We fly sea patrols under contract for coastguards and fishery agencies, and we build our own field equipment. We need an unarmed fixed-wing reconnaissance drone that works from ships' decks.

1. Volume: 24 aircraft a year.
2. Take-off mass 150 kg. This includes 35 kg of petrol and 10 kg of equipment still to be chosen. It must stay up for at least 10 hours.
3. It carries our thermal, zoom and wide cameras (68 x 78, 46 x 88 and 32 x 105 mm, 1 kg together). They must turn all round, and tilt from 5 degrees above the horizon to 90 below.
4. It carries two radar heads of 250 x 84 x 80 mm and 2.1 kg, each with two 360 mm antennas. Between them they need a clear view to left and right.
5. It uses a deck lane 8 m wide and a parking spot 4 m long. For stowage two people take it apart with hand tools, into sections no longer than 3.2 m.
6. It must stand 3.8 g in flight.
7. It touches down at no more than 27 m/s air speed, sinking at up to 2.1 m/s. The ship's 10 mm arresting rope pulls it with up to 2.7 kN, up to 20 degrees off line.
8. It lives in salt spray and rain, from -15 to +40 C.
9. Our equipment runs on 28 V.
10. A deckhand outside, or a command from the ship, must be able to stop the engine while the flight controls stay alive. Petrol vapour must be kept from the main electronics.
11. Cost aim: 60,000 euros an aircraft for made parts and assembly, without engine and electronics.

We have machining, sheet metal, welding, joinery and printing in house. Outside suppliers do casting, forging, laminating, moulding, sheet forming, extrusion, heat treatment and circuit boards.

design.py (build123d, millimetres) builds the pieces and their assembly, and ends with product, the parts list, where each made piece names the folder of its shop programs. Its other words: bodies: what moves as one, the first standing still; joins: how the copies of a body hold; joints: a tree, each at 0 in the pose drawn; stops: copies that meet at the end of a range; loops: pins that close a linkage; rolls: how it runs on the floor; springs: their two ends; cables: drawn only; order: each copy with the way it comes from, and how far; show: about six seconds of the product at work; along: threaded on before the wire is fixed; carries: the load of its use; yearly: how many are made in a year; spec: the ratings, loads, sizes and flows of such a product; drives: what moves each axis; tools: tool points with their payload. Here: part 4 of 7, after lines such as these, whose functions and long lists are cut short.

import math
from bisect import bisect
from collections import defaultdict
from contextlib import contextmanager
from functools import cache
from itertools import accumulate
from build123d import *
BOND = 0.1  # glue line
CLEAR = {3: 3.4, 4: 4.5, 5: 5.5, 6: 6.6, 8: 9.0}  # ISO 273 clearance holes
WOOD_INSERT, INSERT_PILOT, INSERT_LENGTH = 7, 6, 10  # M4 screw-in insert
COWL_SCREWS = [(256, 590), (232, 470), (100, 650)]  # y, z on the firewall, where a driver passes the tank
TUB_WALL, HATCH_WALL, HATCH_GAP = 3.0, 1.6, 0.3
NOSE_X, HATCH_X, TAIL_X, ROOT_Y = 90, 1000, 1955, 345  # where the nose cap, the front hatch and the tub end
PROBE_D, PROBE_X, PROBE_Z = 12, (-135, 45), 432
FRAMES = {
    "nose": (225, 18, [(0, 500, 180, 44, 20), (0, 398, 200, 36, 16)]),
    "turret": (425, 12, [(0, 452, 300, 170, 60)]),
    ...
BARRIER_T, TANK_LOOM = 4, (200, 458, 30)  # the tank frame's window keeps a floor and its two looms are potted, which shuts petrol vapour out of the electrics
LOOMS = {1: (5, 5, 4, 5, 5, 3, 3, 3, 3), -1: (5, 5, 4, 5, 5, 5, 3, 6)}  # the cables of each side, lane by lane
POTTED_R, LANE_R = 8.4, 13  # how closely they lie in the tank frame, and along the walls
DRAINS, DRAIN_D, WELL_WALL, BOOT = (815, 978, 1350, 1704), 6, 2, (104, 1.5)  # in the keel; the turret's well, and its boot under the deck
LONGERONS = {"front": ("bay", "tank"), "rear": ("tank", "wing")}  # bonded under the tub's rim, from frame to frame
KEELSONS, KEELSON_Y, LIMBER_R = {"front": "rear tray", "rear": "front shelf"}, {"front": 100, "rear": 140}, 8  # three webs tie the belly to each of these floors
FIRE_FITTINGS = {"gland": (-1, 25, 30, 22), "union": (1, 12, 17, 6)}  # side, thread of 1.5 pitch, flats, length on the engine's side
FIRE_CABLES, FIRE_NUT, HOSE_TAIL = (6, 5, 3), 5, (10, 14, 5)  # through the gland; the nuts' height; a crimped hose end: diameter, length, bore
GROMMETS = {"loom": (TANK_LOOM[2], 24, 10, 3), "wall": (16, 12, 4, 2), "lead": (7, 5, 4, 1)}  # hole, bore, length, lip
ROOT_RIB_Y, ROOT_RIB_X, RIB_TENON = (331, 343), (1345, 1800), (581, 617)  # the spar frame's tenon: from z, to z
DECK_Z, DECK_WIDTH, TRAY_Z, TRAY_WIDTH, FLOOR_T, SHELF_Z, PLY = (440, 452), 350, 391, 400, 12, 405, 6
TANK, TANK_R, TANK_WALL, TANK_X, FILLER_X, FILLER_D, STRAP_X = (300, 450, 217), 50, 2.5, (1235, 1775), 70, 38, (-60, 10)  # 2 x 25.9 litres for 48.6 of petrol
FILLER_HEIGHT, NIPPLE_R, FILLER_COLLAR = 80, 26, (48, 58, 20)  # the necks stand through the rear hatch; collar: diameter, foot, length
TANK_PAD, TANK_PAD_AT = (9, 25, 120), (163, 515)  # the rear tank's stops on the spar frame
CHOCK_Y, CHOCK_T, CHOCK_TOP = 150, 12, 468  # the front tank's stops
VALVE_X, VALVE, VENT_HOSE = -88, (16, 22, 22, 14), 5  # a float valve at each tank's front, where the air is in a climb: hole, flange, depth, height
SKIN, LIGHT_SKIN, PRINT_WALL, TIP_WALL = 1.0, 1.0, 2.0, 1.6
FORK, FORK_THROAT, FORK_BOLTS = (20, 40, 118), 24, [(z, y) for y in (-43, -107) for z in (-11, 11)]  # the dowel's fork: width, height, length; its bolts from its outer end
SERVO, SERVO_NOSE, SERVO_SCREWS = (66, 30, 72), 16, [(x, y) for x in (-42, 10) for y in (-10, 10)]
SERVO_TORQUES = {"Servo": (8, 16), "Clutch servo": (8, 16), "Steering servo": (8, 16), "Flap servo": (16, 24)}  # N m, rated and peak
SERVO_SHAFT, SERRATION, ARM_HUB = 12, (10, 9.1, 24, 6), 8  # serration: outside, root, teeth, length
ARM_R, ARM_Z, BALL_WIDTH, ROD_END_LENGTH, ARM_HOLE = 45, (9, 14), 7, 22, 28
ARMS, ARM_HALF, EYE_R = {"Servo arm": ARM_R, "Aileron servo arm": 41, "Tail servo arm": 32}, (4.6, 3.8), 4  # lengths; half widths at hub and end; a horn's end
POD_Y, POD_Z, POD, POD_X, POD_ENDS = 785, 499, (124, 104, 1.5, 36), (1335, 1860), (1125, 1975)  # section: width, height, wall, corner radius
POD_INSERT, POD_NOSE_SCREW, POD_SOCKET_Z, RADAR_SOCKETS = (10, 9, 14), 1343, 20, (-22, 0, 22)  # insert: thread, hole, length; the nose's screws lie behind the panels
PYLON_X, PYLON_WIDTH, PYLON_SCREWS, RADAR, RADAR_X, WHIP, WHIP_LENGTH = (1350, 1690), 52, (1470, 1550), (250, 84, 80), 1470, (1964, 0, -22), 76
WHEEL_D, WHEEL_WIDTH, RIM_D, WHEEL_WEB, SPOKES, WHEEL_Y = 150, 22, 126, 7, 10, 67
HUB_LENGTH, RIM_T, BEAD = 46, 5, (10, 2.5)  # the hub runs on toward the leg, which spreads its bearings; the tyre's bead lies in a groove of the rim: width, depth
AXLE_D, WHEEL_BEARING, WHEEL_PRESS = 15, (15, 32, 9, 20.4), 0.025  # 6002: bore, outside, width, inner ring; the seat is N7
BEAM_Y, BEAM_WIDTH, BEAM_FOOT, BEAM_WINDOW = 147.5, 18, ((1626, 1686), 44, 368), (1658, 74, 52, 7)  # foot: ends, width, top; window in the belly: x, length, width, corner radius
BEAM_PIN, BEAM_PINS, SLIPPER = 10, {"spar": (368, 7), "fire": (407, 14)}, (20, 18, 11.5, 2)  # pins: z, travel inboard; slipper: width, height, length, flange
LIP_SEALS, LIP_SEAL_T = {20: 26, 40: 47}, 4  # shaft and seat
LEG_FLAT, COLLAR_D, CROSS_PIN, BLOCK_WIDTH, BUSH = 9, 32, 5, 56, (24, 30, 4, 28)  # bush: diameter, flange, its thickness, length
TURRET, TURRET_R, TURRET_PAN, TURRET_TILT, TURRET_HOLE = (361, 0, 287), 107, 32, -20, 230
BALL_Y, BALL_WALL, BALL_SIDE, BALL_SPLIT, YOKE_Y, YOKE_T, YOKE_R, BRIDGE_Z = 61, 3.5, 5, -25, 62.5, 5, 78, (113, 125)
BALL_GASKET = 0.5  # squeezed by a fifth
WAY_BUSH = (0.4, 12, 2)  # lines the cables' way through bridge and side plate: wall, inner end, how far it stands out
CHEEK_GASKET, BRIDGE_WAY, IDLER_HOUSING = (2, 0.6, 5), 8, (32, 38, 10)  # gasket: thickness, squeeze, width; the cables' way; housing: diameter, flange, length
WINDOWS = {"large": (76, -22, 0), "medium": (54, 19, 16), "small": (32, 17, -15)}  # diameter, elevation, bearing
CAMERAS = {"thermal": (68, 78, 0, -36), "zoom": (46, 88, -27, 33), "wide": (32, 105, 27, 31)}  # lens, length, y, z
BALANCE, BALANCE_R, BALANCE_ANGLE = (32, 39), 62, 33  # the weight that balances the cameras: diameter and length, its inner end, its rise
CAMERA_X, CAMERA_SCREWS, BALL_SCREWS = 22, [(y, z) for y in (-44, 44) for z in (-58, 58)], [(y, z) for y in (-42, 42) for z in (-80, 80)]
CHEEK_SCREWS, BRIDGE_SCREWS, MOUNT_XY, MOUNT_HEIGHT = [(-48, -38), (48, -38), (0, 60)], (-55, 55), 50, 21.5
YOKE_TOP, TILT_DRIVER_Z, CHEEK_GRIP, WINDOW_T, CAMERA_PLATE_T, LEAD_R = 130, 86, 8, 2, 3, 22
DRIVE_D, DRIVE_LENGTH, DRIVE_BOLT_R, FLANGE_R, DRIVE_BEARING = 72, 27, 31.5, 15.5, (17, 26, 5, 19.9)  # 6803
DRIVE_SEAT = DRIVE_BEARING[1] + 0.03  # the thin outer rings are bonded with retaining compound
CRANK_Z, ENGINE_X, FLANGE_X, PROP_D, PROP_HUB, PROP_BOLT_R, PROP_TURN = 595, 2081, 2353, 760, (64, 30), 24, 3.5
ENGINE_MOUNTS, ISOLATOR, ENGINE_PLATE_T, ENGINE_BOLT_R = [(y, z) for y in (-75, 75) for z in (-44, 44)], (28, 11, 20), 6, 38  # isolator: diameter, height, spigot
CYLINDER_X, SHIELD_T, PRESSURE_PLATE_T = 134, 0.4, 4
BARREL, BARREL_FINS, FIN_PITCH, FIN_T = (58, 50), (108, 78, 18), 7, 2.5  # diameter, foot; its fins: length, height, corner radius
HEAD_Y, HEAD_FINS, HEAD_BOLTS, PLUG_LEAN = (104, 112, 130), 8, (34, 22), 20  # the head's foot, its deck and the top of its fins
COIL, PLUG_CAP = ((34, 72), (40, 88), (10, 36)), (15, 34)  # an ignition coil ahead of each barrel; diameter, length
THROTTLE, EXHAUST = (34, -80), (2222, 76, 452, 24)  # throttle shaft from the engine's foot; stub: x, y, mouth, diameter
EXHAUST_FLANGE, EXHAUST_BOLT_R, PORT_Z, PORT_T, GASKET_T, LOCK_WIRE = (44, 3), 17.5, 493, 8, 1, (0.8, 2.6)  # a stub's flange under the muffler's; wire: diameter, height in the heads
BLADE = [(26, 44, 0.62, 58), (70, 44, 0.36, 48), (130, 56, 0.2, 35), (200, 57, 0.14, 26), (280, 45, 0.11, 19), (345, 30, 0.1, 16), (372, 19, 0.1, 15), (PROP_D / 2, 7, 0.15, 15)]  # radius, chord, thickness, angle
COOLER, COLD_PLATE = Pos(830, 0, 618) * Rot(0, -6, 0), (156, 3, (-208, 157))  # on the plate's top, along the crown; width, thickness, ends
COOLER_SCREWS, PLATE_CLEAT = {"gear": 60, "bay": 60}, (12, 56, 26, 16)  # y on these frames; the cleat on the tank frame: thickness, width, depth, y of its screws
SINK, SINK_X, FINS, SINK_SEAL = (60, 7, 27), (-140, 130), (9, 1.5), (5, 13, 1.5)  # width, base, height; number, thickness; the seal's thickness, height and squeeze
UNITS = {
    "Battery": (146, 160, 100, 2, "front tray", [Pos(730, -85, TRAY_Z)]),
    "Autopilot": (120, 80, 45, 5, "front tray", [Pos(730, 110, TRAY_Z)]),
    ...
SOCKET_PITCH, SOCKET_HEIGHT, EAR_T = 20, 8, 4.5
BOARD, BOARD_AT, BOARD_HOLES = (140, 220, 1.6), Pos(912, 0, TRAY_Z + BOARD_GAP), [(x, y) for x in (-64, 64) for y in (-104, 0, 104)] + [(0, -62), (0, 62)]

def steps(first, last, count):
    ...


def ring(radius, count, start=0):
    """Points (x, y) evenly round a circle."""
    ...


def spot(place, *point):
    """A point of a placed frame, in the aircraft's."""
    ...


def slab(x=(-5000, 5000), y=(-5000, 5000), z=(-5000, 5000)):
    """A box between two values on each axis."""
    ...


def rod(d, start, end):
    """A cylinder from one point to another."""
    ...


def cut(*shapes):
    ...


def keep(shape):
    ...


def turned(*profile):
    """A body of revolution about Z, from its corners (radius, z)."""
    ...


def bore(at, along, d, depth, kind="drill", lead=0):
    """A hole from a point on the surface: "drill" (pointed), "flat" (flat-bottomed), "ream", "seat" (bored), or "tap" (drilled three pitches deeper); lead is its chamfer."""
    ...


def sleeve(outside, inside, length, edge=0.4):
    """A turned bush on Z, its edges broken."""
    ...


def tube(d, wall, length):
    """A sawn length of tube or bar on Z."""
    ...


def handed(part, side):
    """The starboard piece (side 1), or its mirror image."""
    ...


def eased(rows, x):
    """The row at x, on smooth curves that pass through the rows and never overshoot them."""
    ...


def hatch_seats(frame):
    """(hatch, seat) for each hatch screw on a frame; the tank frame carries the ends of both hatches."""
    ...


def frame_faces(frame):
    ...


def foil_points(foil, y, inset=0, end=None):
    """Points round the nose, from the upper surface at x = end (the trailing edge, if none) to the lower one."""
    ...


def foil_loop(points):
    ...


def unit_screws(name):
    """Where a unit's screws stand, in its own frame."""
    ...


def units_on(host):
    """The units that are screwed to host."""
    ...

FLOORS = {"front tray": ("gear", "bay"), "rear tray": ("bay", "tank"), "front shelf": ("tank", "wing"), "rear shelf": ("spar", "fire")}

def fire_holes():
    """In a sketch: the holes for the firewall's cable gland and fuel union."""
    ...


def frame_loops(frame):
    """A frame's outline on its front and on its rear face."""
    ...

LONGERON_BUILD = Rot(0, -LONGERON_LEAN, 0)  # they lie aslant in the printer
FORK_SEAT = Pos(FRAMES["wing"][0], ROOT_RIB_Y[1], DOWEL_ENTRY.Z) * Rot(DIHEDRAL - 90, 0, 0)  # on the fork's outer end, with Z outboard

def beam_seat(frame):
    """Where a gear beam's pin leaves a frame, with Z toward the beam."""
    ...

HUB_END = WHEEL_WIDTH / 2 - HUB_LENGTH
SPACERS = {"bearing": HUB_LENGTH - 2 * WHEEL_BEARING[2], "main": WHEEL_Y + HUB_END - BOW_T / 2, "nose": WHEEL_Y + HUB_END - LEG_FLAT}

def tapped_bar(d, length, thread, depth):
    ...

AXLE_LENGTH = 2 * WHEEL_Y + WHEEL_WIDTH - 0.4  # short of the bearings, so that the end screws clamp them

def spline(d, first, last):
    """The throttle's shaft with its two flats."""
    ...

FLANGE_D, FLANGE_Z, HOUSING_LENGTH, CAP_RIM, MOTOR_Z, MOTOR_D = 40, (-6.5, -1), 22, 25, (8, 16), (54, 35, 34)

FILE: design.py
@cache
def make_drive_cap():
    r, seat, pilot, face = DRIVE_D / 2, DRIVE_SEAT / 2, MOTOR_D[0] / 2 - 0.02, HOUSING_LENGTH
    with BuildPart() as cap:
        add(turned((seat - 1, face - 1.5), (pilot - 0.4, face - 1.5), (pilot, face - 1.1), (pilot, face), (r - 0.5, face), (r, face + 0.5), (r, CAP_RIM - 0.5), (r - 0.5, CAP_RIM),
                   (seat + 4, CAP_RIM), (seat + 4, DRIVE_LENGTH), (seat + 0.4, DRIVE_LENGTH), (seat, DRIVE_LENGTH - 0.4), (seat, face), (seat - 1, face)))
        for (x, y), d in [(p, CLEAR[4]) for p in ring(DRIVE_BOLT_R, 4, 45)] + [(p, CLEAR[3]) for p in ring(DRIVE_BOLT_R, 2)] + [((0, LEAD_R), GROMMETS["lead"][0])]:
            bore((x, y, CAP_RIM), (0, 0, -1), d, 6)
    return cap.part


SHAFT_END, SHAFT_BORE = DRIVE_LENGTH + 4.5, 12.5


@cache
def make_drive_shaft():
    r, hole = DRIVE_BEARING[0] / 2, SHAFT_BORE / 2
    with BuildPart() as shaft:
        add(turned((hole + 0.5, FLANGE_Z[0]), (FLANGE_D / 2 - 0.4, FLANGE_Z[0]), (FLANGE_D / 2, FLANGE_Z[0] + 0.4), (FLANGE_D / 2, FLANGE_Z[1]), (r + 1.2, FLANGE_Z[1]), (r + 1.2, 0), (r, 0),
                   (r, SHAFT_END - 0.6), (r - 0.6, SHAFT_END), (hole, SHAFT_END), (hole, FLANGE_Z[0] + 0.5)))
        for x, y in ring(FLANGE_R, 4, 45):
            bore((x, y, FLANGE_Z[0]), (0, 0, 1), 4, 7.5, "tap")
    return shaft.part


@cache
def make_stator():
    with BuildPart() as stator:
        add(Pos(0, 0, MOTOR_Z[0]) * tube(MOTOR_D[0], (MOTOR_D[0] - MOTOR_D[1]) / 2, MOTOR_Z[1] - MOTOR_Z[0]))
        with BuildSketch(Plane.XY.offset(MOTOR_Z[0] - 1)):
            with PolarLocations(21.5, 12):
                RectangleRounded(5.5, 8, 2)
        extrude(amount=MOTOR_Z[1] - MOTOR_Z[0] + 2)
    return stator.part


@cache
def make_rotor():
    """Its hub is the spacer between the two inner rings."""
    r, hub, magnets = DRIVE_BEARING[0] / 2 + 0.01, DRIVE_BEARING[3] / 2 - 0.2, MOTOR_D[2] / 2
    with BuildPart() as rotor:
        add(turned((r, 5), (hub, 5), (hub, MOTOR_Z[0]), (magnets, MOTOR_Z[0]), (magnets, MOTOR_Z[1]), (hub, MOTOR_Z[1]), (hub, HOUSING_LENGTH), (r, HOUSING_LENGTH)))
    return rotor.part


@cache
def make_encoder_ring():
    return sleeve(MOTOR_D[2] - 1, DRIVE_BEARING[3] - 0.3, 2, 0.2)


@cache
def make_encoder_head():
    with BuildPart() as head:
        add(slab((-6, 6), (13, 18.5), (HOUSING_LENGTH - 3.5, HOUSING_LENGTH - 1.5)))
        add(slab((-6, -0.5), (18.5, LEAD_R + 2), (HOUSING_LENGTH - 3.5, HOUSING_LENGTH - 1.5)))  # the tab for its lead
    return head.part


@cache
def make_shaft_nut():
    with BuildPart() as nut:
        add(turned((8.5, 0), (9.8, 0), (9.8, 0.5), (13, 0.5), (13, 3.6), (12.6, 4), (8.5, 4)))
        with PolarLocations(13, 4):
            Box(3, 4, 10, mode=Mode.SUBTRACT)
    return nut.part


SLIP_TOP = SHAFT_END + 5


@cache
def make_slip_ring(fixed):
    with BuildPart() as part:
        add(turned((0, 14), (6, 14), (6, SLIP_TOP), (11, SLIP_TOP), (11, SLIP_TOP + 2), (0, SLIP_TOP + 2)) if fixed else rod(SHAFT_BORE - 0.1, (0, 0, 2), (0, 0, 14)))
    return part.part


@cache
def make_slip_bracket():
    with BuildPart() as bracket:
        with BuildSketch(Plane.XZ):
            half = [(36, CAP_RIM), (36, CAP_RIM + 2), (27, CAP_RIM + 2), (24, SLIP_TOP), (0, SLIP_TOP), (0, SLIP_TOP - 3), (21, SLIP_TOP - 3), (23, CAP_RIM)]
            Polygon(*half, align=None)
            mirror(about=Plane.YZ)
        extrude(amount=11, both=True)
        cut(rod(12.3, (0, 0, 0), (0, 0, 50)), *(rod(CLEAR[3], (x, y, 0), (x, y, 50)) for x, y in ring(DRIVE_BOLT_R, 2)))
    return bracket.part


# ---------------------------------------------------------------- Turret: yoke and ball, from the ball's centre, looking along -X


def drive_seat(d):
    """In a plate that lies on z = 0 to d: the seat of a drive's lip seal, and its screws."""
    bore((0, 0, d), (0, 0, -1), LIP_SEALS[FLANGE_D], d + 1, "seat")
    for x, y in ring(DRIVE_BOLT_R, 4, 45):
        bore((x, y, d), (0, 0, -1), 4, d + 2, "tap")


@cache
def make_pan_plate():
    with BuildPart() as plate:
        with BuildSketch():
            RectangleRounded(2 * MOUNT_XY + 24, 2 * MOUNT_XY + 24, 12)
        extrude(amount=YOKE_T)
        drive_seat(YOKE_T)
        for x, y in ring(MOUNT_XY * math.sqrt(2), 4, 45):
            bore((x, y, YOKE_T), (0, 0, -1), 5, YOKE_T + 2, "tap")
    return plate.part


def isolator(d, height, thread, stud):
    """A rubber mount with a stud below and a tapped hole on top."""
    with BuildPart() as mount:
        add([rod(d, (0, 0, 0), (0, 0, height)), rod(thread, (0, 0, 0), (0, 0, -stud))])
        cut(rod(thread, (0, 0, height), (0, 0, height - 1.7 * thread)))
    return mount.part


@cache
def make_turret_mount():
    return isolator(20, MOUNT_HEIGHT, 5, YOKE_T)


@cache
def make_bridge():
    """The top of the yoke, with a closed way for the cables from the pan shaft to the tilt drive; its joints are made with sealant."""
    with BuildPart() as bridge:
        with BuildSketch(Plane.XY.offset(BRIDGE_Z[0])):
            Rectangle(YOKE_TOP, 2 * YOKE_Y)
            with GridLocations(84, 0, 2, 1):
                RectangleRounded(34, 2 * YOKE_Y - 44, 8, mode=Mode.SUBTRACT)
        extrude(amount=BRIDGE_Z[1] - BRIDGE_Z[0])
        cut(rod(22, (0, 0, BRIDGE_Z[0] + 1.5), (0, 0, BRIDGE_Z[1])))
        for x, y in ring(FLANGE_R, 4, 45):
            bore((x, y, BRIDGE_Z[1]), (0, 0, -1), CLEAR[4], 13)
        for side in (1, -1):
            for x in BRIDGE_SCREWS:
                bore((x, side * YOKE_Y, sum(BRIDGE_Z) / 2), (0, -side, 0), 4, 10, "tap")
        bore((0, YOKE_Y, sum(BRIDGE_Z) / 2), (0, -1, 0), BRIDGE_WAY, YOKE_Y - 8)
    return bridge.part


@cache
def make_cable_bush():
    wall, first, proud = WAY_BUSH
    return tube(BRIDGE_WAY - BOND, wall, YOKE_Y + YOKE_T + proud - first)


def yoke_outline(inset):
    """The outline of a side plate, or one that lies inset inside it; at the top, the bridge's screws leave room only for a wall."""
    with BuildSketch(mode=Mode.PRIVATE) as outline:
        Circle(YOKE_R - inset)
        Rectangle(YOKE_TOP - 2 * inset, BRIDGE_Z[1] - min(inset, PRINT_WALL), align=(Align.CENTER, Align.MIN))
    return outline.sketch


@cache
def make_yoke_plate(driven):
    """A side of the yoke, lying flat with Y up: for the tilt drive, or for the far bearing."""
    with BuildPart() as plate:
        with BuildSketch():
            add(yoke_outline(0))
            with Locations([(x, sum(BRIDGE_Z) / 2) for x in BRIDGE_SCREWS]):
                Circle(CLEAR[4] / 2, mode=Mode.SUBTRACT)
            with Locations((0, sum(BRIDGE_Z) / 2 if driven else 0)):
                Circle(BRIDGE_WAY / 2 if driven else IDLER_HOUSING[0] / 2 + BOND / 2, mode=Mode.SUBTRACT)
        extrude(amount=YOKE_T)
        if driven:
            drive_seat(YOKE_T)
            for x, _ in unit_screws("Axis driver"):
                bore((x, TILT_DRIVER_Z, YOKE_T), (0, 0, -1), 3, YOKE_T + 2, "tap")
        for x, y in CHEEK_SCREWS:
            bore((x, y, YOKE_T), (0, 0, -1), 3, YOKE_T + 2, "tap")
    return plate.part


@cache
def make_cheek():
    """Carries the ball's shape on, and shuts a side of the yoke with its roof and a flange on a gasket; it lies as the yoke's plates do."""
    def dome(r):
        return Plane.XZ * (Solid.make_sphere(r, angle1=0) + rod(2 * r, (0, 0, 0), (0, 0, -BRIDGE_Z[1] - TURRET_R + r)))

    seat = YOKE_Y + YOKE_T + CHEEK_GASKET[0] - CHEEK_GASKET[1]
    with BuildPart() as cheek:
        add(dome(TURRET_R))
        cut(dome(TURRET_R - PRINT_WALL) - slab(z=(seat, seat + PRINT_WALL)) - slab(y=(BRIDGE_Z[1] - PRINT_WALL, 200), z=(seat, 200)))
        extrude(Pos(0, 0, seat) * yoke_outline(CHEEK_GASKET[2]), PRINT_WALL, mode=Mode.SUBTRACT)
        for x, y in CHEEK_SCREWS:
            add(rod(10, (x, y, YOKE_Y + YOKE_T), (x, y, TURRET_R)) & dome(TURRET_R - 1))
            cut(rod(CLEAR[3], (x, y, 0), (x, y, 120)), rod(6.5, (x, y, YOKE_Y + YOKE_T + CHEEK_GRIP), (x, y, 120)))
        keep(slab(z=(YOKE_Y, 200)))
    return cheek.part


@cache
def make_cheek_gasket():
    with BuildPart() as gasket:
        with BuildSketch():
            add(yoke_outline(0))
            add(yoke_outline(CHEEK_GASKET[2]), mode=Mode.SUBTRACT)
        extrude(amount=CHEEK_GASKET[0])
    return gasket.part


IDLER_LAND, IDLER_END = 20, YOKE_Y + IDLER_HOUSING[2]


@cache
def make_idler_housing():
    """Bonded into the idler plate: holds the far bearing behind its lip seal"""
    (d, flange, length), seat = IDLER_HOUSING, DRIVE_SEAT / 2
    with BuildPart() as housing:
        add(turned((seat + 0.3, 0), (d / 2 - 0.4, 0), (d / 2, 0.4), (d / 2, YOKE_T), (flange / 2, YOKE_T), (flange / 2, length - 0.5), (flange / 2 - 0.5, length), (seat + 0.3, length), (seat, length - 0.3), (seat, 0.3)))
    return housing.part


@cache
def make_idler_pin():
    r, shoulder, land = DRIVE_BEARING[0] / 2 + 0.006, DRIVE_BEARING[3] / 2 - 0.4, IDLER_LAND / 2
    foot, step = BALL_Y - BALL_SIDE, IDLER_END - DRIVE_BEARING[2]
    with BuildPart() as pin:
        add(turned((0, foot - 3), (15.6, foot - 3), (16, foot - 2.6), (16, foot), (land, foot), (land, step - 0.8), (shoulder, step), (r, step), (r, IDLER_END - 0.5), (r - 0.5, IDLER_END), (0, IDLER_END)))
    return pin.part


SHAFT_LANES, SHAFT_SEAL = ring(2.4, 3), (BALL_Y - BALL_SIDE, BALL_Y + 5)


@cache
def make_shaft_seal():
    """Sealant, poured into the tilt shaft round the cameras' cables; they twist in the rest of its length"""
    with BuildPart() as seal:
        add(rod(SHAFT_BORE - 0.04, (0, SHAFT_SEAL[0], 0), (0, SHAFT_SEAL[1], 0)))
        cut(*(rod(2, (x, 0, z), (x, 100, z)) for x, z in SHAFT_LANES))
    return seal.part


def window_axis(name):
    """Z out through a window."""
    _, elevation, bearing = WINDOWS[name]
    return Rot(0, 0, bearing) * Rot(0, elevation - 90, 0)


BALANCE_AXIS = Rot(0, 90 - BALANCE_ANGLE, 0) * Pos(0, 0, BALANCE_R)


@cache
def make_balance_weight():
    return tube(BALANCE[0], 0, BALANCE[1])


def globe(r, half=BALL_Y):
    return Rot(90, 0, 0) * Solid.make_sphere(r, angle1=-math.degrees(math.asin(half / r)), angle2=math.degrees(math.asin(half / r)))


@cache
def make_ball(front):
    """The ball's front shell, with the window seats, or its rear shell, which carries axles and cameras."""
    inner = BALL_Y - BALL_SIDE
    with BuildPart() as ball:
        add(globe(TURRET_R))
        cut(globe(TURRET_R - BALL_WALL, inner))
        for y, z in BALL_SCREWS:
            add(slab((BALL_SPLIT - 30, BALL_SPLIT + 12), (y - 5, y + 5), (z - math.copysign(5, z), z * 1.3)) & globe(TURRET_R - 1, BALL_Y - 1))
        keep(slab((-200, BALL_SPLIT - 0.8 * BALL_GASKET) if front else (BALL_SPLIT, 200)))
        for y, z in BALL_SCREWS:
            cut(rod(3.2 if front else 2.3, (-100, y, z), (BALL_SPLIT + 11, y, z)), rod(6.5, (-100, y, z), (BALL_SPLIT - 4, y, z)))
        for name, (d, *_) in WINDOWS.items() if front else ():
            cut(window_axis(name) * (rod(d + 2 * BOND, (0, 0, 60), (0, 0, 120)) - Solid.make_sphere(TURRET_R - WINDOW_T - BOND)), window_axis(name) * rod(d - 5, (0, 0, 60), (0, 0, 120)))
        for y, z in () if front else CAMERA_SCREWS:
            add(slab((CAMERA_X + CAMERA_PLATE_T, CAMERA_X + 16), (y - math.copysign(5, y), math.copysign(inner + 1, y)), (z - 5, z + 5)))
            cut(rod(2.3, (0, y, z), (50, y, z)))
        if not front:
            add(BALANCE_AXIS * rod(BALANCE[0] + 6, (0, 0, 16), (0, 0, 50)) & globe(TURRET_R - 1, BALL_Y - 1))
            cut(BALANCE_AXIS * rod(BALANCE[0] + 2 * BOND, (0, 0, 0), (0, 0, BALANCE[1])))
            cut(rod(SHAFT_BORE, (0, 0, 0), (0, 70, 0)), rod(IDLER_LAND + 2 * BOND, (0, 0, 0), (0, -70, 0)), *(rod(CLEAR[4], (x, 0, z), (x, 70, z)) for x, z in ring(FLANGE_R, 4, 45)))
    return ball.part


@cache
def make_ball_gasket():
    with BuildPart() as gasket:
        extrude(make_ball(False).faces().filter_by(Plane.YZ).sort_by(Axis.X)[0], BALL_GASKET, (-1, 0, 0))
        cut(*(rod(3.2, (-100, y, z), (0, y, z)) for y, z in BALL_SCREWS))
    return gasket.part


@cache
def make_window(name):
    with BuildPart() as window:
        with BuildSketch(Plane.XZ):
            Circle(TURRET_R)
            Circle(TURRET_R - WINDOW_T, mode=Mode.SUBTRACT)
            Rectangle(WINDOWS[name][0] / 2, 120, align=Align.MIN, mode=Mode.INTERSECT)
        revolve(axis=Axis.Z)
    return window.part


def camera_screws(name):
    d, _, y, z = CAMERAS[name]
    return [(y + side * (d / 2 - 4), z) for side in (-1, 1)]


@cache
def make_camera_plate():
    with BuildPart() as plate:
        with BuildSketch(Plane.YZ.offset(CAMERA_X)):
            RectangleRounded(102, 132, 8)
            with Locations(CAMERA_SCREWS + [p for name in CAMERAS for p in camera_screws(name)]):
                Circle(CLEAR[3] / 2, mode=Mode.SUBTRACT)
            with Locations([(y, z) for _, _, y, z in CAMERAS.values()]):
                Circle(6.5, mode=Mode.SUBTRACT)
            with Locations((51, 0)):
                SlotOverall(40, 20, mode=Mode.SUBTRACT)
        extrude(amount=CAMERA_PLATE_T)
    return plate.part


@cache
def make_camera(name):
    d, length = CAMERAS[name][:2]
    r = d / 2
    with BuildPart() as camera:
        add(turned((0, 0), (r, 0), (r, length * 0.45), (r - 2, length * 0.45), (r - 2, length - 12), (r - 1, length - 12), (r - 1, length), (r - 4, length), (r - 4, length - 3), (0, length - 1)))
        add(Rot(180, 0, 0) * socket())
        cut(*(rod(3, (side * (r - 4), 0, 0), (side * (r - 4), 0, 7)) for side in (-1, 1)))
    return camera.part


# ---------------------------------------------------------------- Engine and propeller: X aft along the crankshaft, from the engine's foot

ENGINE = Pos(ENGINE_X, 0, CRANK_Z)
ALONG_X = Location(Plane.YZ)
FLANGE = FLANGE_X - ENGINE_X
THROTTLE_SERVO = Location(Plane((THROTTLE[0], 30, THROTTLE[1]), (1, 0, 0), (0, -1, 0)))
THROTTLE_SCREWS = (-14, 34)
MUFFLER = (EXHAUST[0] - ENGINE_X, EXHAUST[1], -70)


def exhaust_bolts(side):
    """The feet of the tapped holes in a muffler's flange."""
    return [Vector(MUFFLER[0] + x, side * MUFFLER[1] + y, PORT_Z - CRANK_Z) for x, y in ring(EXHAUST_BOLT_R, 3)]


CYLINDER = Location(Plane((CYLINDER_X, 0, 0), (1, 0, 0), (0, 1, 0)))  # the starboard one, with Z outboard
SPARK_PLUG = CYLINDER * Pos(0, 0, HEAD_Y[1] + 4) * Rot(0, PLUG_LEAN, 0)  # on the plug's hexagon


@cache
def cylinder():
    """A barrel with rectangular fins, its finned head on four bolts, the spark plug in its well, and the ignition coil."""
    (d, foot), (length, height, corner), (base, deck, top) = BARREL, BARREL_FINS, HEAD_Y
    bolts = [(a * HEAD_BOLTS[0], b * HEAD_BOLTS[1]) for a in (-1, 1) for b in (-1, 1)]
    with BuildPart() as barrel:
        add([rod(d, (0, 0, 30), (0, 0, base)), slab((-38, 38), (-34, 34), (26, foot - 4)), *(rod(11, (x, y, 40), (x, y, base)) for x, y in bolts)])
        for k, z in enumerate(range(foot, base, FIN_PITCH)):
            less = 5 * max(3 - k, 0)
            with BuildSketch(Plane.XY.offset(z)):
                RectangleRounded(length - less, height - less, corner)
            extrude(amount=FIN_T)
        with BuildSketch(Plane.XY.offset(base)):
            RectangleRounded(length, height, corner)
        with BuildSketch(Plane.XY.offset(top)):
            RectangleRounded(length - 12, height - 4, corner)
        loft()
        pitch = (height - 8) / HEAD_FINS
        cut(*(slab(y=(y + FIN_T / 2, y + pitch - FIN_T / 2), z=(deck, top + 1)) for y in steps(4 - height / 2, height / 2 - 4, HEAD_FINS)[:-1]))
        cut(rod(34, (2, 0, deck), (2, 0, top + 1)), *(rod(17, (x, y, deck), (x, y, top + 1)) for x, y in bolts))
        with BuildSketch(Plane.XY.offset(deck)):
            with Locations(bolts):
                RegularPolygon(6, 6)
        extrude(amount=9)
    with BuildPart() as plug:
        with BuildSketch():
            RegularPolygon(8, 6, major_radius=False)
        extrude(amount=-9)
        add(rod(9, (0, 0, 0), (0, 0, 14)))
    with BuildPart() as coil:
        add(slab(*COIL))
        fillet(edges().filter_by(Axis.Y), 8)
    with BuildPart() as whole:
        add([CYLINDER * barrel.part, SPARK_PLUG * plug.part, coil.part])
    return whole.part


@cache
def make_plug_cap():
    """Pushed on to a spark plug; its lead leaves along -X."""
    d, length = PLUG_CAP
    with BuildPart() as cap:
        add([turned((0, 0), (d / 2, 0), (d / 2, length - 12), (d / 2 - 3, length - 9), (0, length - 9)), rod(9, (0, 0, 18.5), (-20, 0, 18.5))])
        cut(rod(8.7, (0, 0, 0), (0, 0, 14)))
    return cap.part

@cache
def make_engine():
    """Generator, crankcase, two cylinders with their coils, mufflers and throttle body."""
    (x, z), cylinders = THROTTLE, [handed(cylinder(), side) for side in (1, -1)]
    with BuildPart() as engine:
        add(ALONG_X * turned((0, 0), (48, 0), (48, 62), (40, 70), (40, 84), (45, 90), (45, 180), (25, 205), (22, FLANGE - 14), (0, FLANGE - 14)))
        for side in (1, -1):
            add(rod(40, (MUFFLER[0] - 34, side * MUFFLER[1], MUFFLER[2]), (MUFFLER[0] + 26, side * MUFFLER[1], MUFFLER[2])))
            add(rod(22, (CYLINDER_X, side * (MUFFLER[1] + 1), -20), (CYLINDER_X, side * (MUFFLER[1] + 1), MUFFLER[2])))
            port, neck = Pos(MUFFLER[0], side * MUFFLER[1], PORT_Z - CRANK_Z), CRANK_Z + MUFFLER[2] - PORT_Z - 5
            add([port * tube(EXHAUST[3] + 5, 0, neck), port * tube(EXHAUST_FLANGE[0], 0, PORT_T)])
            cut(port * tube(EXHAUST[3] - 2, 0, neck - 2), *(Pos(p) * tube(4, 0, PORT_T) for p in exhaust_bolts(side)))
        add([Plane((at, -47, 0), z_dir=(0, -1, 0)) * socket() for at in (18, 46)])
        add([rod(36, (6, 0, z), (120, 0, z)), rod(30, (104, 0, z), (104, 0, -30)), slab((x - 20, x + 40), (10, 30), (z - 9, z + 9)), rod(6, (80, -10, z), (80, -30, z))])
        cut(rod(28, (5, 0, z), (70, 0, z)), rod(6.06, (x, -16, z), (x, 31, z)), rod(12, (x, 22, z), (x, 31, z)), rod(20.06, (100, 0, 0), (FLANGE, 0, 0)))
        cut(*(rod(6, (0, y, z), (12, y, z)) for y, z in ring(ENGINE_BOLT_R, 4, 45)), *(THROTTLE_SERVO * rod(3, (a, 0, 0), (a, 0, 8)) for a in THROTTLE_SCREWS))
        add(cylinders)
    return engine.part


@cache
def make_crankshaft():
    """On Z, from the propeller's flange."""
    with BuildPart() as shaft:
        add(turned((0, 100 - FLANGE), (10, 100 - FLANGE), (10, -12), (30, -12), (30, 0), (10, 0), (10, 11), (9, 12), (0, 12)))
        cut(*(rod(6, (x, y, 0), (x, y, -12)) for x, y in ring(PROP_BOLT_R, 6)))
    return shaft.part


@cache
def make_throttle_valve():
    with BuildPart() as valve:
        add([rod(6, (0, 0, 7), (0, 0, 46)), spline(6, 3.2, 7)])
        add(Pos(0, 0, 30) * Rot(0, 0, 8) * rod(27, (-0.5, 0, 0), (0.5, 0, 0)))
    return valve.part


@cache
def make_throttle_servo():
    with BuildPart() as servo:
        add([slab((-10, 30), (-10, 10), (-36, 0)), slab((-18, 38), (-9, 9), (-3, 0))])
        cut(rod(6.06, (0, 0, 0), (0, 0, -6)), *(rod(CLEAR[3], (x, 0, 0), (x, 0, -4)) for x in THROTTLE_SCREWS))
    return servo.part


@cache
def make_throttle_output():
    with BuildPart() as output:
        add(turned((0, -6), (3, -6), (3, 0.2), (5, 0.2), (5, 6.8), (0, 6.8)))
        cut(spline(6.02, 3, 7))
    return output.part


@cache
def make_exhaust_stub():
    """Welded into its flange, and bolted to the muffler through the cowl's hole."""
    return tube(EXHAUST[3], 1, PORT_Z - GASKET_T - EXHAUST[2] - 0.5)


def exhaust_ring(hole, thickness):
    with BuildPart() as part:
        with BuildSketch():
            Circle(EXHAUST_FLANGE[0] / 2)
            Circle(hole / 2, mode=Mode.SUBTRACT)
            with PolarLocations(EXHAUST_BOLT_R, 3):
                Circle(CLEAR[4] / 2, mode=Mode.SUBTRACT)
        extrude(amount=thickness)
    return part.part


@cache
def make_exhaust_flange():
    return exhaust_ring(EXHAUST[3] + 0.1, EXHAUST_FLANGE[1])


@cache
def make_exhaust_gasket():
    return exhaust_ring(EXHAUST[3] - 1, GASKET_T)


@cache
def make_drilled_screw():
    with BuildPart() as screw:
        add(make_screw("ISO4762 M4x10"))
        cut(rod(1.5 * LOCK_WIRE[0], (-0.17, -5, LOCK_WIRE[1]), (-0.17, 5, LOCK_WIRE[1])))
    return screw.part


@cache
def make_lock_wire():
    """Runs through the heads of a stub's three screws, so that none can turn out; its twisted ends are left off"""
    with BuildPart() as wire:
        Torus(EXHAUST_BOLT_R, LOCK_WIRE[0] / 2)
    return wire.part


@cache
def make_engine_plate():
    with BuildPart() as plate:
        with BuildSketch():
            RectangleRounded(*(2 * a + 34 for a in ENGINE_MOUNTS[-1]), 17)
            with Locations(ENGINE_MOUNTS):
                Circle(ISOLATOR[2] / 2, mode=Mode.SUBTRACT)
            Circle(24, mode=Mode.SUBTRACT)
            with Locations(ring(ENGINE_BOLT_R, 4, 45)):
                Circle(CLEAR[6] / 2, mode=Mode.SUBTRACT)
        extrude(amount=ENGINE_PLATE_T)
    return plate.part


@cache
def make_heat_shield():
    """Faces the whole firewall."""
    with BuildPart() as shield:
        extrude(Face(frame_loops("fire")[1]), SHIELD_T, (1, 0, 0))
        with BuildSketch(Plane.YZ.offset(TAIL_X)):
            with Locations([(y, CRANK_Z + z) for y, z in ENGINE_MOUNTS]):
                Circle(CLEAR[8] / 2)
            with Locations([(side * y, z) for side in (-1, 1) for y, z in COWL_SCREWS]):
                Circle(CLEAR[4] / 2)
            fire_holes()
        extrude(amount=SHIELD_T, mode=Mode.SUBTRACT)
    return shield.part


FIRE_GRIP = FRAMES["fire"][1] + SHIELD_T
FIRE_SHANK, FIRE_LANES = FIRE_GRIP + FIRE_NUT + 1, ring(4.6, 3)


@cache
def make_fire_fitting(kind):
    """The gland, whose insert closes round each cable, or the fuel line's union; its hexagon lies on z = 0"""
    (_, d, flats, length), (tail, reach, way) = FIRE_FITTINGS[kind], HOSE_TAIL
    with BuildPart() as fitting:
        with BuildSketch():
            RegularPolygon(flats / 2, 6, major_radius=False)
        extrude(amount=6)
        add(rod(d, (0, 0, 0), (0, 0, -FIRE_SHANK)))
        if kind == "gland":
            add(turned((0, 6), (flats / 2 - 1, 6), (flats / 2 - 1, length - 4), (d / 2 - 2, length), (0, length)))
            cut(*(rod(size, (x, y, -FIRE_SHANK), (x, y, length)) for size, (x, y) in zip(FIRE_CABLES, FIRE_LANES)))
        else:
            add(rod(tail, (0, 0, -FIRE_SHANK - reach), (0, 0, length + reach)))
            cut(rod(way, (0, 0, -FIRE_SHANK - reach), (0, 0, length + reach)))
    return fitting.part


@cache
def make_fire_nut(kind):
    _, d, flats, _ = FIRE_FITTINGS[kind]
    with BuildPart() as nut:
        with BuildSketch():
            RegularPolygon(flats / 2 + 1, 6, major_radius=False)
            Circle(d / 2, mode=Mode.SUBTRACT)
        extrude(amount=FIRE_NUT)
    return nut.part


def loom_lane(side, k, radius):
    """Where a cable lies in its loom, from the loom's middle: the last one lies there, and the others round it."""
    return (ring(radius, len(LOOMS[side]) - 1) + [(0, 0)])[k]


@cache
def make_loom_seal(side):
    """Sealant, poured into a grommet of the tank frame round its cables"""
    (_, inside, length, lip), face = GROMMETS["loom"], frame_faces("tank")[0]
    with BuildPart() as seal:
        with BuildSketch(Plane.YZ.offset(face - lip)):
            with Locations(TANK_LOOM[:2]):
                Circle(inside / 2 - 0.02)
                for k, d in enumerate(LOOMS[side]):
                    with Locations(loom_lane(side, k, POTTED_R)):
                        Circle(d / 2, mode=Mode.SUBTRACT)
        extrude(amount=length + lip)
    return handed(seal.part, side)


@cache
def make_engine_mount():
    """Half of a captive mount: two of them grip the engine plate, and one bolt draws their steel sleeves together."""
    d, height, spigot = ISOLATOR
    with BuildPart() as mount:
        add(turned((4.1, -ENGINE_PLATE_T / 2), (spigot / 2, -ENGINE_PLATE_T / 2), (spigot / 2, 0), (d / 2, 0), (d / 2, height - 3), (d / 2 - 2, height), (4.1, height)))
    return mount.part


STANDOFF_X = frame_faces("fire")[1] + SHIELD_T, ENGINE_X - ENGINE_PLATE_T - ISOLATOR[1]


@cache
def make_standoff():
    return tapped_bar(24, STANDOFF_X[1] - STANDOFF_X[0], 8, 18)


@cache
def make_propeller():
    """Turns about -Z, and pushes toward -Z."""
    loops = []
    for radius in steps(BLADE[0][0], BLADE[-1][0], 14):
        chord, thickness, angle = eased(BLADE, radius)
        section = (((0, -0.42 * chord, 0.58 * chord), (1, -0.42 * chord, 0.58 * chord)), thickness, -0.02)
        loops.append(foil_loop([spot(Pos(radius, 0, PROP_HUB[1] / 2) * Rot(0, 0, 90) * Rot(0, -angle, 0), *p) for p in foil_points(section, 0)]))
    blade = Solid.make_loft(loops)
    with BuildPart() as propeller:
        add([rod(PROP_HUB[0], (0, 0, 0), (0, 0, PROP_HUB[1])), blade, Rot(0, 0, 180) * blade])
        cut(rod(PROP_HUB[0] - 1, (0, 0, 0), (0, 0, -20)), rod(PROP_HUB[0] - 1, (0, 0, PROP_HUB[1]), (0, 0, 50)))
        cut(rod(20.05, (0, 0, 0), (0, 0, 40)), *(rod(6.2, (x, y, 0), (x, y, 40)) for x, y in ring(PROP_BOLT_R, 6)))
    return propeller.part


@cache
def make_pressure_plate():
    with BuildPart() as plate:
        with BuildSketch():
            Circle(PROP_HUB[0] / 2 - 1)
            Circle(10, mode=Mode.SUBTRACT)
            with PolarLocations(PROP_BOLT_R, 6):
                Circle(CLEAR[6] / 2, mode=Mode.SUBTRACT)
        extrude(amount=PRESSURE_PLATE_T)
    return plate.part


# ---------------------------------------------------------------- Avionics and fuel


def socket():
    """A keyed round socket that stands on z = 0."""
    return turned((0, -1), (6, -1), (6, SOCKET_HEIGHT), (4.5, SOCKET_HEIGHT), (4.5, 2), (0, 2)) + slab((3.5, 5), (-0.8, 0.8), (1, SOCKET_HEIGHT - 1))


def unit_socket(name, k):
    return Pos((k - (UNITS[name][3] - 1) / 2) * SOCKET_PITCH, 0, UNITS[name][2])


@cache
def make_unit(name):
    length, width, height, sockets = UNITS[name][:4]
    with BuildPart() as unit:
        with BuildSketch():
            RectangleRounded(length, width, 4)
        extrude(amount=height)
        chamfer(edges().group_by(Axis.Z)[-1], 1.5)
        with BuildSketch():
            with Locations(list({(0, y) for _, y in unit_screws(name)})):
                SlotOverall(length + 26, 12)
            with Locations(unit_screws(name)):
                Circle(1.9, mode=Mode.SUBTRACT)
        extrude(amount=EAR_T)
        add([unit_socket(name, k) * socket() for k in range(sockets)])
    return unit.part


def cooler_underside(x):
    """The height of the cold plate's lower face at the station x."""
    a, b = (spot(COOLER, u, 0, -COLD_PLATE[1]) for u in (0, 100))
    return a.Z + (b.Z - a.Z) * (x - a.X) / (b.X - a.X)


def cooler_seats(host):
    """Where the cold plate's screws bear on it, over a frame or over the cleat."""
    x, y = (FRAMES[host][0], COOLER_SCREWS[host]) if host in FRAMES else (frame_faces("tank")[0] - PLATE_CLEAT[0] / 2 - 0.5, PLATE_CLEAT[3])
    along = spot(COOLER.inverse(), x, 0, cooler_underside(x)).X
    return [COOLER * Pos(along, side * y, 0) for side in (1, -1)]


COOLER_SEATS = [seat for host in (*COOLER_SCREWS, "cleat") for seat in cooler_seats(host)]


@cache
def make_cold_plate():
    """Spreads the heat of radio, video computer, rectifier and engine controller, which hang under it in thermal paste"""
    width, thickness, (first, last) = COLD_PLATE
    with BuildPart() as plate:
        with BuildSketch():
            with Locations(((first + last) / 2, 0)):
                RectangleRounded(last - first, width, 6)
            with Locations([spot(COOLER.inverse() * seat, 0, 0, 0) for seat in COOLER_SEATS]):
                Circle(CLEAR[4] / 2, mode=Mode.SUBTRACT)
        extrude(amount=-thickness)
        for name in units_on("cold plate"):
            for x, y in unit_screws(name):
                bore(spot(COOLER.inverse() * UNITS[name][-1][0], x, y, 0), (0, 0, 1), 3, thickness + 2, "tap")
    return plate.part


def sink_outline():
    """The corners (y, z) of the heat sink's section."""
    (width, base, height), (count, fin) = SINK, FINS
    tops = [p for y in steps(width / 2, fin - width / 2, count - 1) for p in ((y, base), (y, height), (y - fin, height), (y - fin, base))]
    return [(-width / 2, 0), (width / 2, 0), *tops[1:-1]]


@cache
def make_heat_sink():
    """A length of finned extrusion, bonded to the cold plate with heat-conducting epoxy"""
    with BuildPart() as sink:
        with BuildSketch(Plane.YZ.offset(SINK_X[0])):
            Polygon(*sink_outline(), align=None)
        extrude(amount=SINK_X[1] - SINK_X[0])
    return sink.part


@cache
def make_sink_seal():
    """Bonded round the heat sink's foot; the edge of the hatch's opening squeezes it"""
    (thickness, height, _), length = SINK_SEAL, SINK_X[1] - SINK_X[0]
    with BuildPart() as seal:
        with BuildSketch():
            with Locations((sum(SINK_X) / 2, 0)):
                RectangleRounded(length + 2 * thickness, SINK[0] + 2 * thickness, thickness + 1)
        extrude(amount=height)
        cut(slab(SINK_X, (-SINK[0] / 2, SINK[0] / 2)))
    return seal.part


@cache
def make_plate_cleat():
    """Bonded to the tank frame; takes the cold plate's last two screws"""
    (thickness, width, depth, _), face = PLATE_CLEAT, frame_faces("tank")[0]
    top = cooler_underside(face - thickness) - BOND
    with BuildPart() as cleat:
        add(slab((face - thickness, face), (-width / 2, width / 2), (top - depth, top)))
        for seat in cooler_seats("cleat"):
            bore(spot(seat, 0, 0, -COLD_PLATE[1]), -seat.z_axis.direction, INSERT_PILOT, INSERT_LENGTH + 3)
    return cleat.part


@cache
def make_power_board():
    with BuildPart() as board:
        with BuildSketch():
            Rectangle(*BOARD[:2])
            with Locations(BOARD_HOLES):
                Circle(1.6, mode=Mode.SUBTRACT)
        extrude(amount=BOARD[2])
    return board.part


@cache
def make_switch():
    with BuildPart() as switch:
        add([slab((-6.5, 6.5), (-4, 4), (-13, -TUB_WALL - 0.08)), slab((-5, 5), (-0.4, 0.4), (-18, -13))])
        add(turned((0, -4), (3, -4), (3, 5), (1.3, 5), (1.6, 14), (0, 15)))
    return switch.part


@cache
def make_probe():
    """The heated pitot-static probe, on Z from its mouth."""
    r, length = PROBE_D / 2, PROBE_X[1] - PROBE_X[0]
    with BuildPart() as probe:
        add(turned((2, 0), (3, 0), (r, 14), (r, length - 0.5), (r - 0.5, length), (0, length), (0, 40), (2, 40)))
        cut(rod(1, (0, 0, 38), (r, 0, 38)), *(rod(1, (x / 2, y / 2, 72), (x, y, 72)) for x, y in ring(r + 1, 6, 30)))
    return probe.part


@cache
def make_whip():
    with BuildPart() as whip:
        add(turned((0, 0), (3, 0), (3, 24), (2, 28), (2, WHIP_LENGTH), (0, WHIP_LENGTH + 1)))
    return whip.part


def radar_socket(y):
    """On the radar's front, under the pod's nose."""
    return Location(Plane((RADAR_X - RADAR[0] / 2, y, 0), z_dir=(-1, 0, 0)))


@cache
def make_radar():
    with BuildPart() as radar:
        with BuildSketch(Plane.YZ.offset(RADAR_X)):
            RectangleRounded(*RADAR[1:], 20)
        extrude(amount=RADAR[0] / 2, both=True)
        top = POD[1] / 2 - POD[2]
        add([rod(14, (x, 0, 30), (x, 0, top)) for x in PYLON_SCREWS] + [radar_socket(y) * socket() for y in RADAR_SOCKETS])
        cut(*(rod(5, (x, 0, top), (x, 0, top - 10)) for x in PYLON_SCREWS))
    return radar.part


@cache
def make_filler():
    """The tank's neck and cap, with its pick-up and level probe; it clamps the wall by an expanding seal."""
    r, top = FILLER_D / 2, FILLER_HEIGHT
    with BuildPart() as filler:
        add(turned((0, 10 - TANK[2]), (4, 10 - TANK[2]), (4, -12), (r, -12), (r, 0), (NIPPLE_R + 4, 0), (NIPPLE_R + 4, 4), (r, 4), (r, top - 1), (r - 1, top), (0, top)))
        add([rod(6, (x, y, 2), (x, y, 16)) for x, y in ring(NIPPLE_R, 4)[1:3]])
        cut(slab((-12, 12), (-2, 2), (top - 3, top)))
    return filler.part


@cache
def make_filler_collar():
    """Seals a neck in the hatch, so that a spill runs off outside."""
    return sleeve(FILLER_COLLAR[0] + 2, FILLER_D - 0.08, FILLER_COLLAR[2], 1.5)


@cache
def make_vent_valve():
    """Its float shuts the vent when petrol reaches it, which leaves air over a full tank, and when the aircraft lies over"""
    hole, flange, depth, height = VALVE
    with BuildPart() as valve:
        add(turned((0, -depth), (hole / 2 - 1, -depth), (hole / 2 - 0.2, -8), (hole / 2 - 0.2, 0), (flange / 2, 0), (flange / 2, 3), (6, 3), (6, height), (0, height)))
        add(rod(4, (0, 0, height - 4), (0, 18, height - 4)))
    return valve.part


@cache
def make_strap():
    width, height = TANK[1], TANK[2] + FLOOR_T
    with BuildPart() as strap:
        with BuildSketch(Plane.YZ):
            RectangleRounded(width + 3, height + 3, TANK_R + 1.5)
            RectangleRounded(width, height, TANK_R, mode=Mode.SUBTRACT)
        extrude(amount=12.5, both=True)
    return strap.part


# ---------------------------------------------------------------- Standard parts

HEADS = {  # diameter, height and key by thread
    "ISO4762": {3: (5.5, 3, 2.5), 4: (7, 4, 3), 5: (8.5, 5, 4), 6: (10, 6, 5), 8: (13, 8, 6)},
    "ISO7380": {3: (5.7, 1.65, 2), 4: (7.6, 2.2, 2.5), 5: (9.5, 2.75, 3), 6: (10.5, 3.3, 4), 8: (14, 4.4, 5), 10: (17.5, 5.5, 6)},
    "TAPPING": {2.9: (5.5, 2.4, 2), 3.5: (6.6, 2.9, 2.5)},
}
NUTS = {"ISO7040 M5": (5, 8, 4.7, 6.2), "ISO7040 M6": (6, 10, 5.2, 7), "ISO4035 M4": (4, 7, 2, 2), "ISO4035 M6": (6, 10, 3.2, 3.2), "ISO4035 M6x0.75": (6, 10, 3, 3)}  # thread, flats, height of the hexagon and of all
WASHERS = {"ISO7089 M4": (4.3, 9), "ISO7089 M6": (6.4, 12), "ISO7089 M10": (10.5, 20), "Wide washer M6": (6.4, 18), "Wide washer M8": (8.4, 24)}
WASHER_T = {name: {"M4": 0.8, "M6": 1.6}.get(name.split()[-1], 2) for name in WASHERS}
SHOULDER = (6, 5, 9.5, 10, 4.5, 3)  # ISO 7379: shoulder, thread, its length, head, its height, key


def standard_sizes(name):
    return [float(size) for size in name.split()[1].lstrip("M").split("x")]


@cache
def make_screw(name):
    kind, (d, length) = name.split()[0], standard_sizes(name)
    head, height, key = HEADS[kind][d]
    r, h = d / 2, head / 2
    tip = [(0, -length), (0.1 * d, -length), (r, 0.8 * d - length)] if kind == "TAPPING" else [(0, -length), (r - 0.45, -length), (r, 0.45 - length)]
    crown = {"ISO4762": [(h, 0.9 * height), (0.9 * h, height)], "ISO7380": [(h, 0.15 * height), (0.9 * h, 0.4 * height), (0.42 * h, height)], "TAPPING": [(h, 0.55 * height), (0.66 * h, height)]}[kind]
    with BuildPart() as screw:
        add(turned(*tip, (r, 0), (h, 0), *crown, (0, height)))
        with BuildSketch(Plane.XY.offset(height)):
            RegularPolygon(key / 2, 6, major_radius=False)
        extrude(amount=-0.55 * height, mode=Mode.SUBTRACT)
    return screw.part


@cache
def make_shoulder_screw(length):
    d, size, run, head, height, key = SHOULDER
    r, end = d / 2 - 0.01, -length - run
    with BuildPart() as screw:
        add(turned((0, end), (size / 2 - 0.45, end), (size / 2, end + 0.45), (size / 2, -length), (r, -length), (r, 0), (head / 2, 0), (head / 2, height - 0.5), (head / 2 - 0.5, height), (0, height)))
        with BuildSketch(Plane.XY.offset(height)):
            RegularPolygon(key / 2, 6, major_radius=False)
        extrude(amount=-0.55 * height, mode=Mode.SUBTRACT)
    return screw.part


@cache
def make_nut(name):
    d, flats, hexagon, height = NUTS[name]
    with BuildPart() as nut:
        with BuildSketch():
            RegularPolygon(flats / 2, 6, major_radius=False)
        extrude(amount=hexagon)
        add(rod(0.9 * flats, (0, 0, 0), (0, 0, height)))
        cut(rod(d, (0, 0, 0), (0, 0, height)))
    return nut.part


@cache
def make_washer(name):
    hole, d = WASHERS[name]
    return tube(d, (d - hole) / 2, WASHER_T[name])


@cache
def make_pin(name):
    d, length = standard_sizes(name)
    with BuildPart() as pin:
        add(turned((0, 0), (0.4 * d, 0), (d / 2, 0.1 * d), (d / 2, length - 0.1 * d), (0.4 * d, length), (0, length)))
    return pin.part


@cache
def make_grommet(name):
    """A rubber cable bush; its lip lies on z = 0."""
    hole, inside, length, lip = GROMMETS[name]
    r = hole / 2 + 0.04
    with BuildPart() as grommet:
        add(turned((inside / 2, -length), (r - 0.4, -length), (r, 0.8 - length), (r, 0), (hole / 2 + lip, 0), (hole / 2 + lip, lip), (inside / 2, lip)))
    return grommet.part


def make_hollow(d, hole, length):
    """A threaded rod or an insert, which hangs from z = 0."""
    with BuildPart() as part:
        add(turned((hole / 2, 0), (d / 2, 0), (d / 2, -length), (hole / 2, -length)))
    return part.part


@cache
def make_spring_pin(length, d=CROSS_PIN):
    """Drawn as it sits: it is sold 0.4 larger than its hole."""
    return sleeve(d + 0.08, 0.6 * d, length, 0.08 * d)


@cache
def make_bearing_ring(sizes, outer):
    hole, d, width, split = sizes
    return sleeve(d, split + 0.1, width, 0.3) if outer else sleeve(split, hole, width, 0.3)


# ---------------------------------------------------------------- Assembly

places, bodies = defaultdict(list), defaultdict(list, airframe=[])
joins, joints, loops, drives, cables, wheels, springs, stops = [], [], [], [], [], [], [], []
order, moving = [[]], ["airframe"]
UP, DOWN, AFT, FORE, OUT, IN = (0, 0, 1), (0, 0, -1), (1, 0, 0), (-1, 0, 0), (0, 1, 0), (0, -1, 0)
HAND = {1: "Right", -1: "Left"}


class Site:
    """A frame as it lies to starboard; with side -1 it stands for its mirror image to port."""

    def __init__(self, place=Location(), side=1):
        self.place, self.side = place, side

    def __mul__(self, other):
        return Site(self.place * other, self.side)

    def point(self, *point):
        p = spot(self.place, *point)
        return Vector(p.X, p.Y * self.side, p.Z)

    def way(self, *direction):
        return (self.point(*direction) - self.point(0, 0, 0)).normalized()

    def facing(self, point, direction):
        return self * Location(Plane(Vector(point), z_dir=Vector(direction)))


AIRCRAFT = Site()


def listed(vector):
    return [round(v, 5) for v in vector]


def placed(name, at, body=None, **held):
    """A new copy; held names the copies that it is joined to, by the kind of join."""
    places[name].append(Location(Plane(at.point(0, 0, 0), at.way(*AFT), at.way(*UP))))
    copy = f"{name}-{len(places[name])}"
    bodies[body or moving[-1]].append(copy)
    joins.extend([copy, other, kind] for kind, others in held.items() for other in ([others] if isinstance(others, str) else others))
    return copy


def put(copies, way, travel):
    order[-1].append({"put": copies, "from": listed(way), "travel": travel})


def fit(name, at, way=UP, travel=40, body=None, **held):
    """A copy, and its step in the order: it comes from way, in its own frame."""
    copy = placed(name, at, body, **held)
    put([copy], at.way(*way), travel)
    return copy


def fasten(name, seats, body=None, **held):
    """Screws, nuts or washers, each driven along its own axis, in one step if they are parallel. Screws in metal get medium threadlocker."""
    copies = [placed(name, seat, body, **held) for seat in seats]
    travel = 6 + (standard_sizes(name)[-1] if name[0] in "IT" else 1.5 * INSERT_LENGTH) + 20 * (name in NUTS)
    if all((seat.way(*UP) - seats[0].way(*UP)).length < 1e-4 for seat in seats):
        put(copies, seats[0].way(*UP), travel)
    else:
        for copy, seat in zip(copies, seats):
            put([copy], seat.way(*UP), travel)
    return copies


def fasten_on_washers(name, seats, kind="ISO7089"):
    washer = f"{kind} M{standard_sizes(name)[0]:.0f}"
    fasten(washer, seats)
    return fasten(name, [seat * Pos(0, 0, WASHER_T[washer]) for seat in seats])


@contextmanager
def group(name, way, travel):
    """What is built aside, and then comes from way."""
    order.append([])
    yield
    done = order.pop()
    order[-1].append({"group": name, "steps": done})
    put([f"@{name}"], way, travel)


@contextmanager
def link(name):
    moving.append(name)
    yield
    moving.pop()


def hinge(name, on, at, way=UP, **more):
    """The joint of the body name about an axis of the site; mirror images turn in mirror image."""
    joints.append({"name": name, "type": "hinge", "on": on, "moves": name, "at": listed(at.point(0, 0, 0)), "axis": listed(at.way(*way) * at.side), **more})


def bearing(number, at, way, inner_body, outer_body, seat):
    held = {"press" if number == 6002 else "glue": seat}
    rings = [placed(f"Bearing {number} outer ring", at, outer_body, **held), placed(f"Bearing {number} inner ring", at, inner_body)]
    put(rings, at.way(*way), 30)
    return rings[1]


def fit_unit(name, at, screw="TAPPING 3.5x16"):
    fit(name, at, travel=UNITS[name][2] + 20)
    fasten(screw, [at * Pos(x, y, EAR_T) for x, y in unit_screws(name)])


def fit_servo(name, at, kind="Servo", lever="Servo arm"):
    """A servo behind its plate, with its arm along Y of the site."""
    turn, arm = at * Rot(0, 0, 90), f"{name} arm"
    pair = [placed(kind, at), placed(f"{kind} output", turn, arm)]
    put(pair, at.way(*DOWN), 20)
    fasten("ISO7380 M4x12", [at * Pos(x, y, PLY) for x, y in SERVO_SCREWS])
    fit(lever, turn, travel=8, body=arm)
    fasten("ISO7380 M4x10", [turn * Pos(0, 0, ARM_Z[0] + ARM_HUB)], arm)
    hinge(arm, moving[-1], at)
    return pair


def fit_push_rod(name, at, eye, pair, speed, leverage, lever="Servo arm", shared=False):
    """The rod from a servo's arm to the eye (x, y of the servo's site) on the body name; a shared eye gets its screw later."""
    start, end, push_rod = Vector(0, ARMS[lever], ARM_Z[1] + BALL_WIDTH / 2), Vector(*eye, ARM_Z[1] + BALL_WIDTH / 2), f"{name} rod"
    length = (end - start).length
    along = at * Pos(start) * Rot(0, 0, math.degrees(math.atan2(end.Y - start.Y, end.X - start.X)))
    ends = [along, along * Pos(length, 0, 0) * Rot(0, 0, 180)]
    stud = 10 * round((length - 2 * ROD_END_LENGTH + 18) / 10)
    with group(push_rod, at.way(*UP), 6):
        fit(f"ROD M4x{stud}", along * Pos((length + stud) / 2, 0, 0) * Rot(0, 90, 0), body=push_rod)
        for site, body in zip(ends, (f"{name} arm", name)):
            fit("ISO4035 M4", site * Pos(ROD_END_LENGTH, 0, 0) * Rot(0, 90, 0), DOWN, 20, push_rod)
            put([placed("Rod end", site, push_rod), placed("Rod end ball", site, body)], site.way(*FORE), 20)
    for site, body in zip(ends[:1] if shared else ends, (f"{name} arm", name)):
        fasten("ISO7380 M4x12", [site * Pos(0, 0, BALL_WIDTH / 2)], body)
    hinge(push_rod, f"{name} arm", along)
    loops.append({"between": [push_rod, name], "at": listed(ends[1].point(0, 0, 0)), "axis": listed(at.way(*UP))})
    rated, peak = (round(torque * leverage, 1) for torque in SERVO_TORQUES[pair[0].split("-")[0]])
    drives.append({"joint": name, "by": pair, "rated": rated, "peak": peak, "speed": speed})


def fit_wheels(name, at, kind):
    """An axle through the leg at the site's origin, along its Z, with a wheel on each end."""
    fit("Axle", at * Pos(0, 0, -AXLE_LENGTH / 2), travel=100)
    for end, turn in (("outer", 0), ("inner", 180)):
        hub, wheel = at * Rot(turn, 0, 0) * Pos(0, 0, WHEEL_Y), f"{name} {end} wheel"
        fit(f"{kind.capitalize()} axle spacer", hub * Pos(0, 0, HUB_END - SPACERS[kind]), travel=80)
        with group(wheel, hub.way(*UP), HUB_LENGTH + 8):
            rim = fit("Wheel", hub, body=wheel)
            wheels.append([wheel, fit("Tyre", hub, body=wheel, glue=rim)])
            bearing(6002, hub * Pos(0, 0, HUB_END), DOWN, moving[-1], wheel, rim)
            fit("Bearing spacer", hub * Pos(0, 0, HUB_END + WHEEL_BEARING[2]))
            bearing(6002, hub * Pos(0, 0, WHEEL_WIDTH / 2 - WHEEL_BEARING[2]), UP, moving[-1], wheel, rim)
        fasten_on_washers("ISO7380 M10x20", [hub * Pos(0, 0, WHEEL_WIDTH / 2)])
        hinge(wheel, moving[-1], hub)


def fit_hull():
    """Frames and floors are put together as two skeletons, and bonded into the tub."""
    tub = fit("Tub", AIRCRAFT)

    def frame(name):
        return fit(f"{name.capitalize()} frame", AIRCRAFT, AFT, glue=tub)

    def floor(name):
        fit(name.capitalize(), AIRCRAFT, AFT, glue=[f"{end.capitalize()} frame-1" for end in FLOORS[name]])

    with group("front skeleton", UP, 380):
        frame("gear")
        for name in ("front tray", "rear tray", "front shelf"):
            floor(name)
            frame(FLOORS[name][1])
        for bay, host in KEELSONS.items():
            for y in (-KEELSON_Y[bay], 0, KEELSON_Y[bay]):
                fit(f"{bay.capitalize()} {'side' if y else 'centre'} keelson", Site(Pos(0, y, 0)), DOWN, 60, glue=[tub, f"{host.capitalize()}-1", *(f"{end.capitalize()} frame-1" for end in FLOORS[host])])
        for side in (1, -1):
            fit("Loom grommet", AIRCRAFT.facing((frame_faces("tank")[0], side * TANK_LOOM[0], TANK_LOOM[1]), FORE), travel=20, press="Tank frame-1")
        for side in (1, -1):
            fit("Chock", Site(Pos(0, CHOCK_Y, 0), side), travel=320, glue=["Front shelf-1", "Tank frame-1"])
    with group("rear skeleton", UP, 380):
        wall = frame("spar")
        floor("rear shelf")
        for side, hand in HAND.items():
            site = Site(Pos(0, side * BEAM_Y, 0))
            fit("Tank pad", Site(Pos(frame_faces("spar")[1], *TANK_PAD_AT), side), AFT, glue=wall)
            with group(f"{hand.lower()} gear beam", AFT, 30):
                beam = fit("Gear beam", site)
                for seat in map(beam_seat, BEAM_PINS):
                    fit(f"ISO2338 {BEAM_PIN}x28", site * seat * Pos(0, 0, -SLIPPER[2]), DOWN, 20, press=beam)
                    fit("Slipper", site * seat, DOWN, 20)
        frame("fire")
    nose = fit("Nose frame", AIRCRAFT, travel=380, glue=tub)
    well = fit("Turret well", AIRCRAFT, travel=200, glue=tub)
    with group("deck", UP, 200):
        deck = fit("Deck", AIRCRAFT, glue=[nose, "Gear frame-1", well])
        fit("Turret boot", Site(Pos(TURRET[0], 0, DECK_Z[0] - BOOT[1])), DOWN, glue=deck)
    fit("Turret frame", AIRCRAFT, travel=200, glue=deck)
    for side in (1, -1):
        for bay in LONGERONS:
            fit(f"{HAND[side]} {bay} longeron", Site(LONGERON_BUILD.inverse()), spot(LONGERON_BUILD, 0, -side, 2), 240, glue=[tub, *(f"{end.capitalize()} frame-1" for end in LONGERONS[bay])])
        seat = Site(FORK_SEAT, side)
        fork = fit("Dowel fork", seat, travel=FORK[2], glue="Wing frame-1")
        fasten("ISO7380 M6x30", [seat.facing((-FORK[0] / 2, *at), FORE) for at in FORK_BOLTS])
        fasten("ISO7040 M6", [seat.facing((FORK[0] / 2, *at), AFT) for at in FORK_BOLTS])
        fit("Root rib", Site(Pos(0, sum(ROOT_RIB_Y) / 2, 0), side), OUT, 40, glue=[fork, "Wing frame-1", "Spar frame-1"])
    fasten("Wood insert", [Site(seat) * Pos(0, 0, -HATCH_WALL - 0.1) for name in FRAMES for _, seat in hatch_seats(name)])
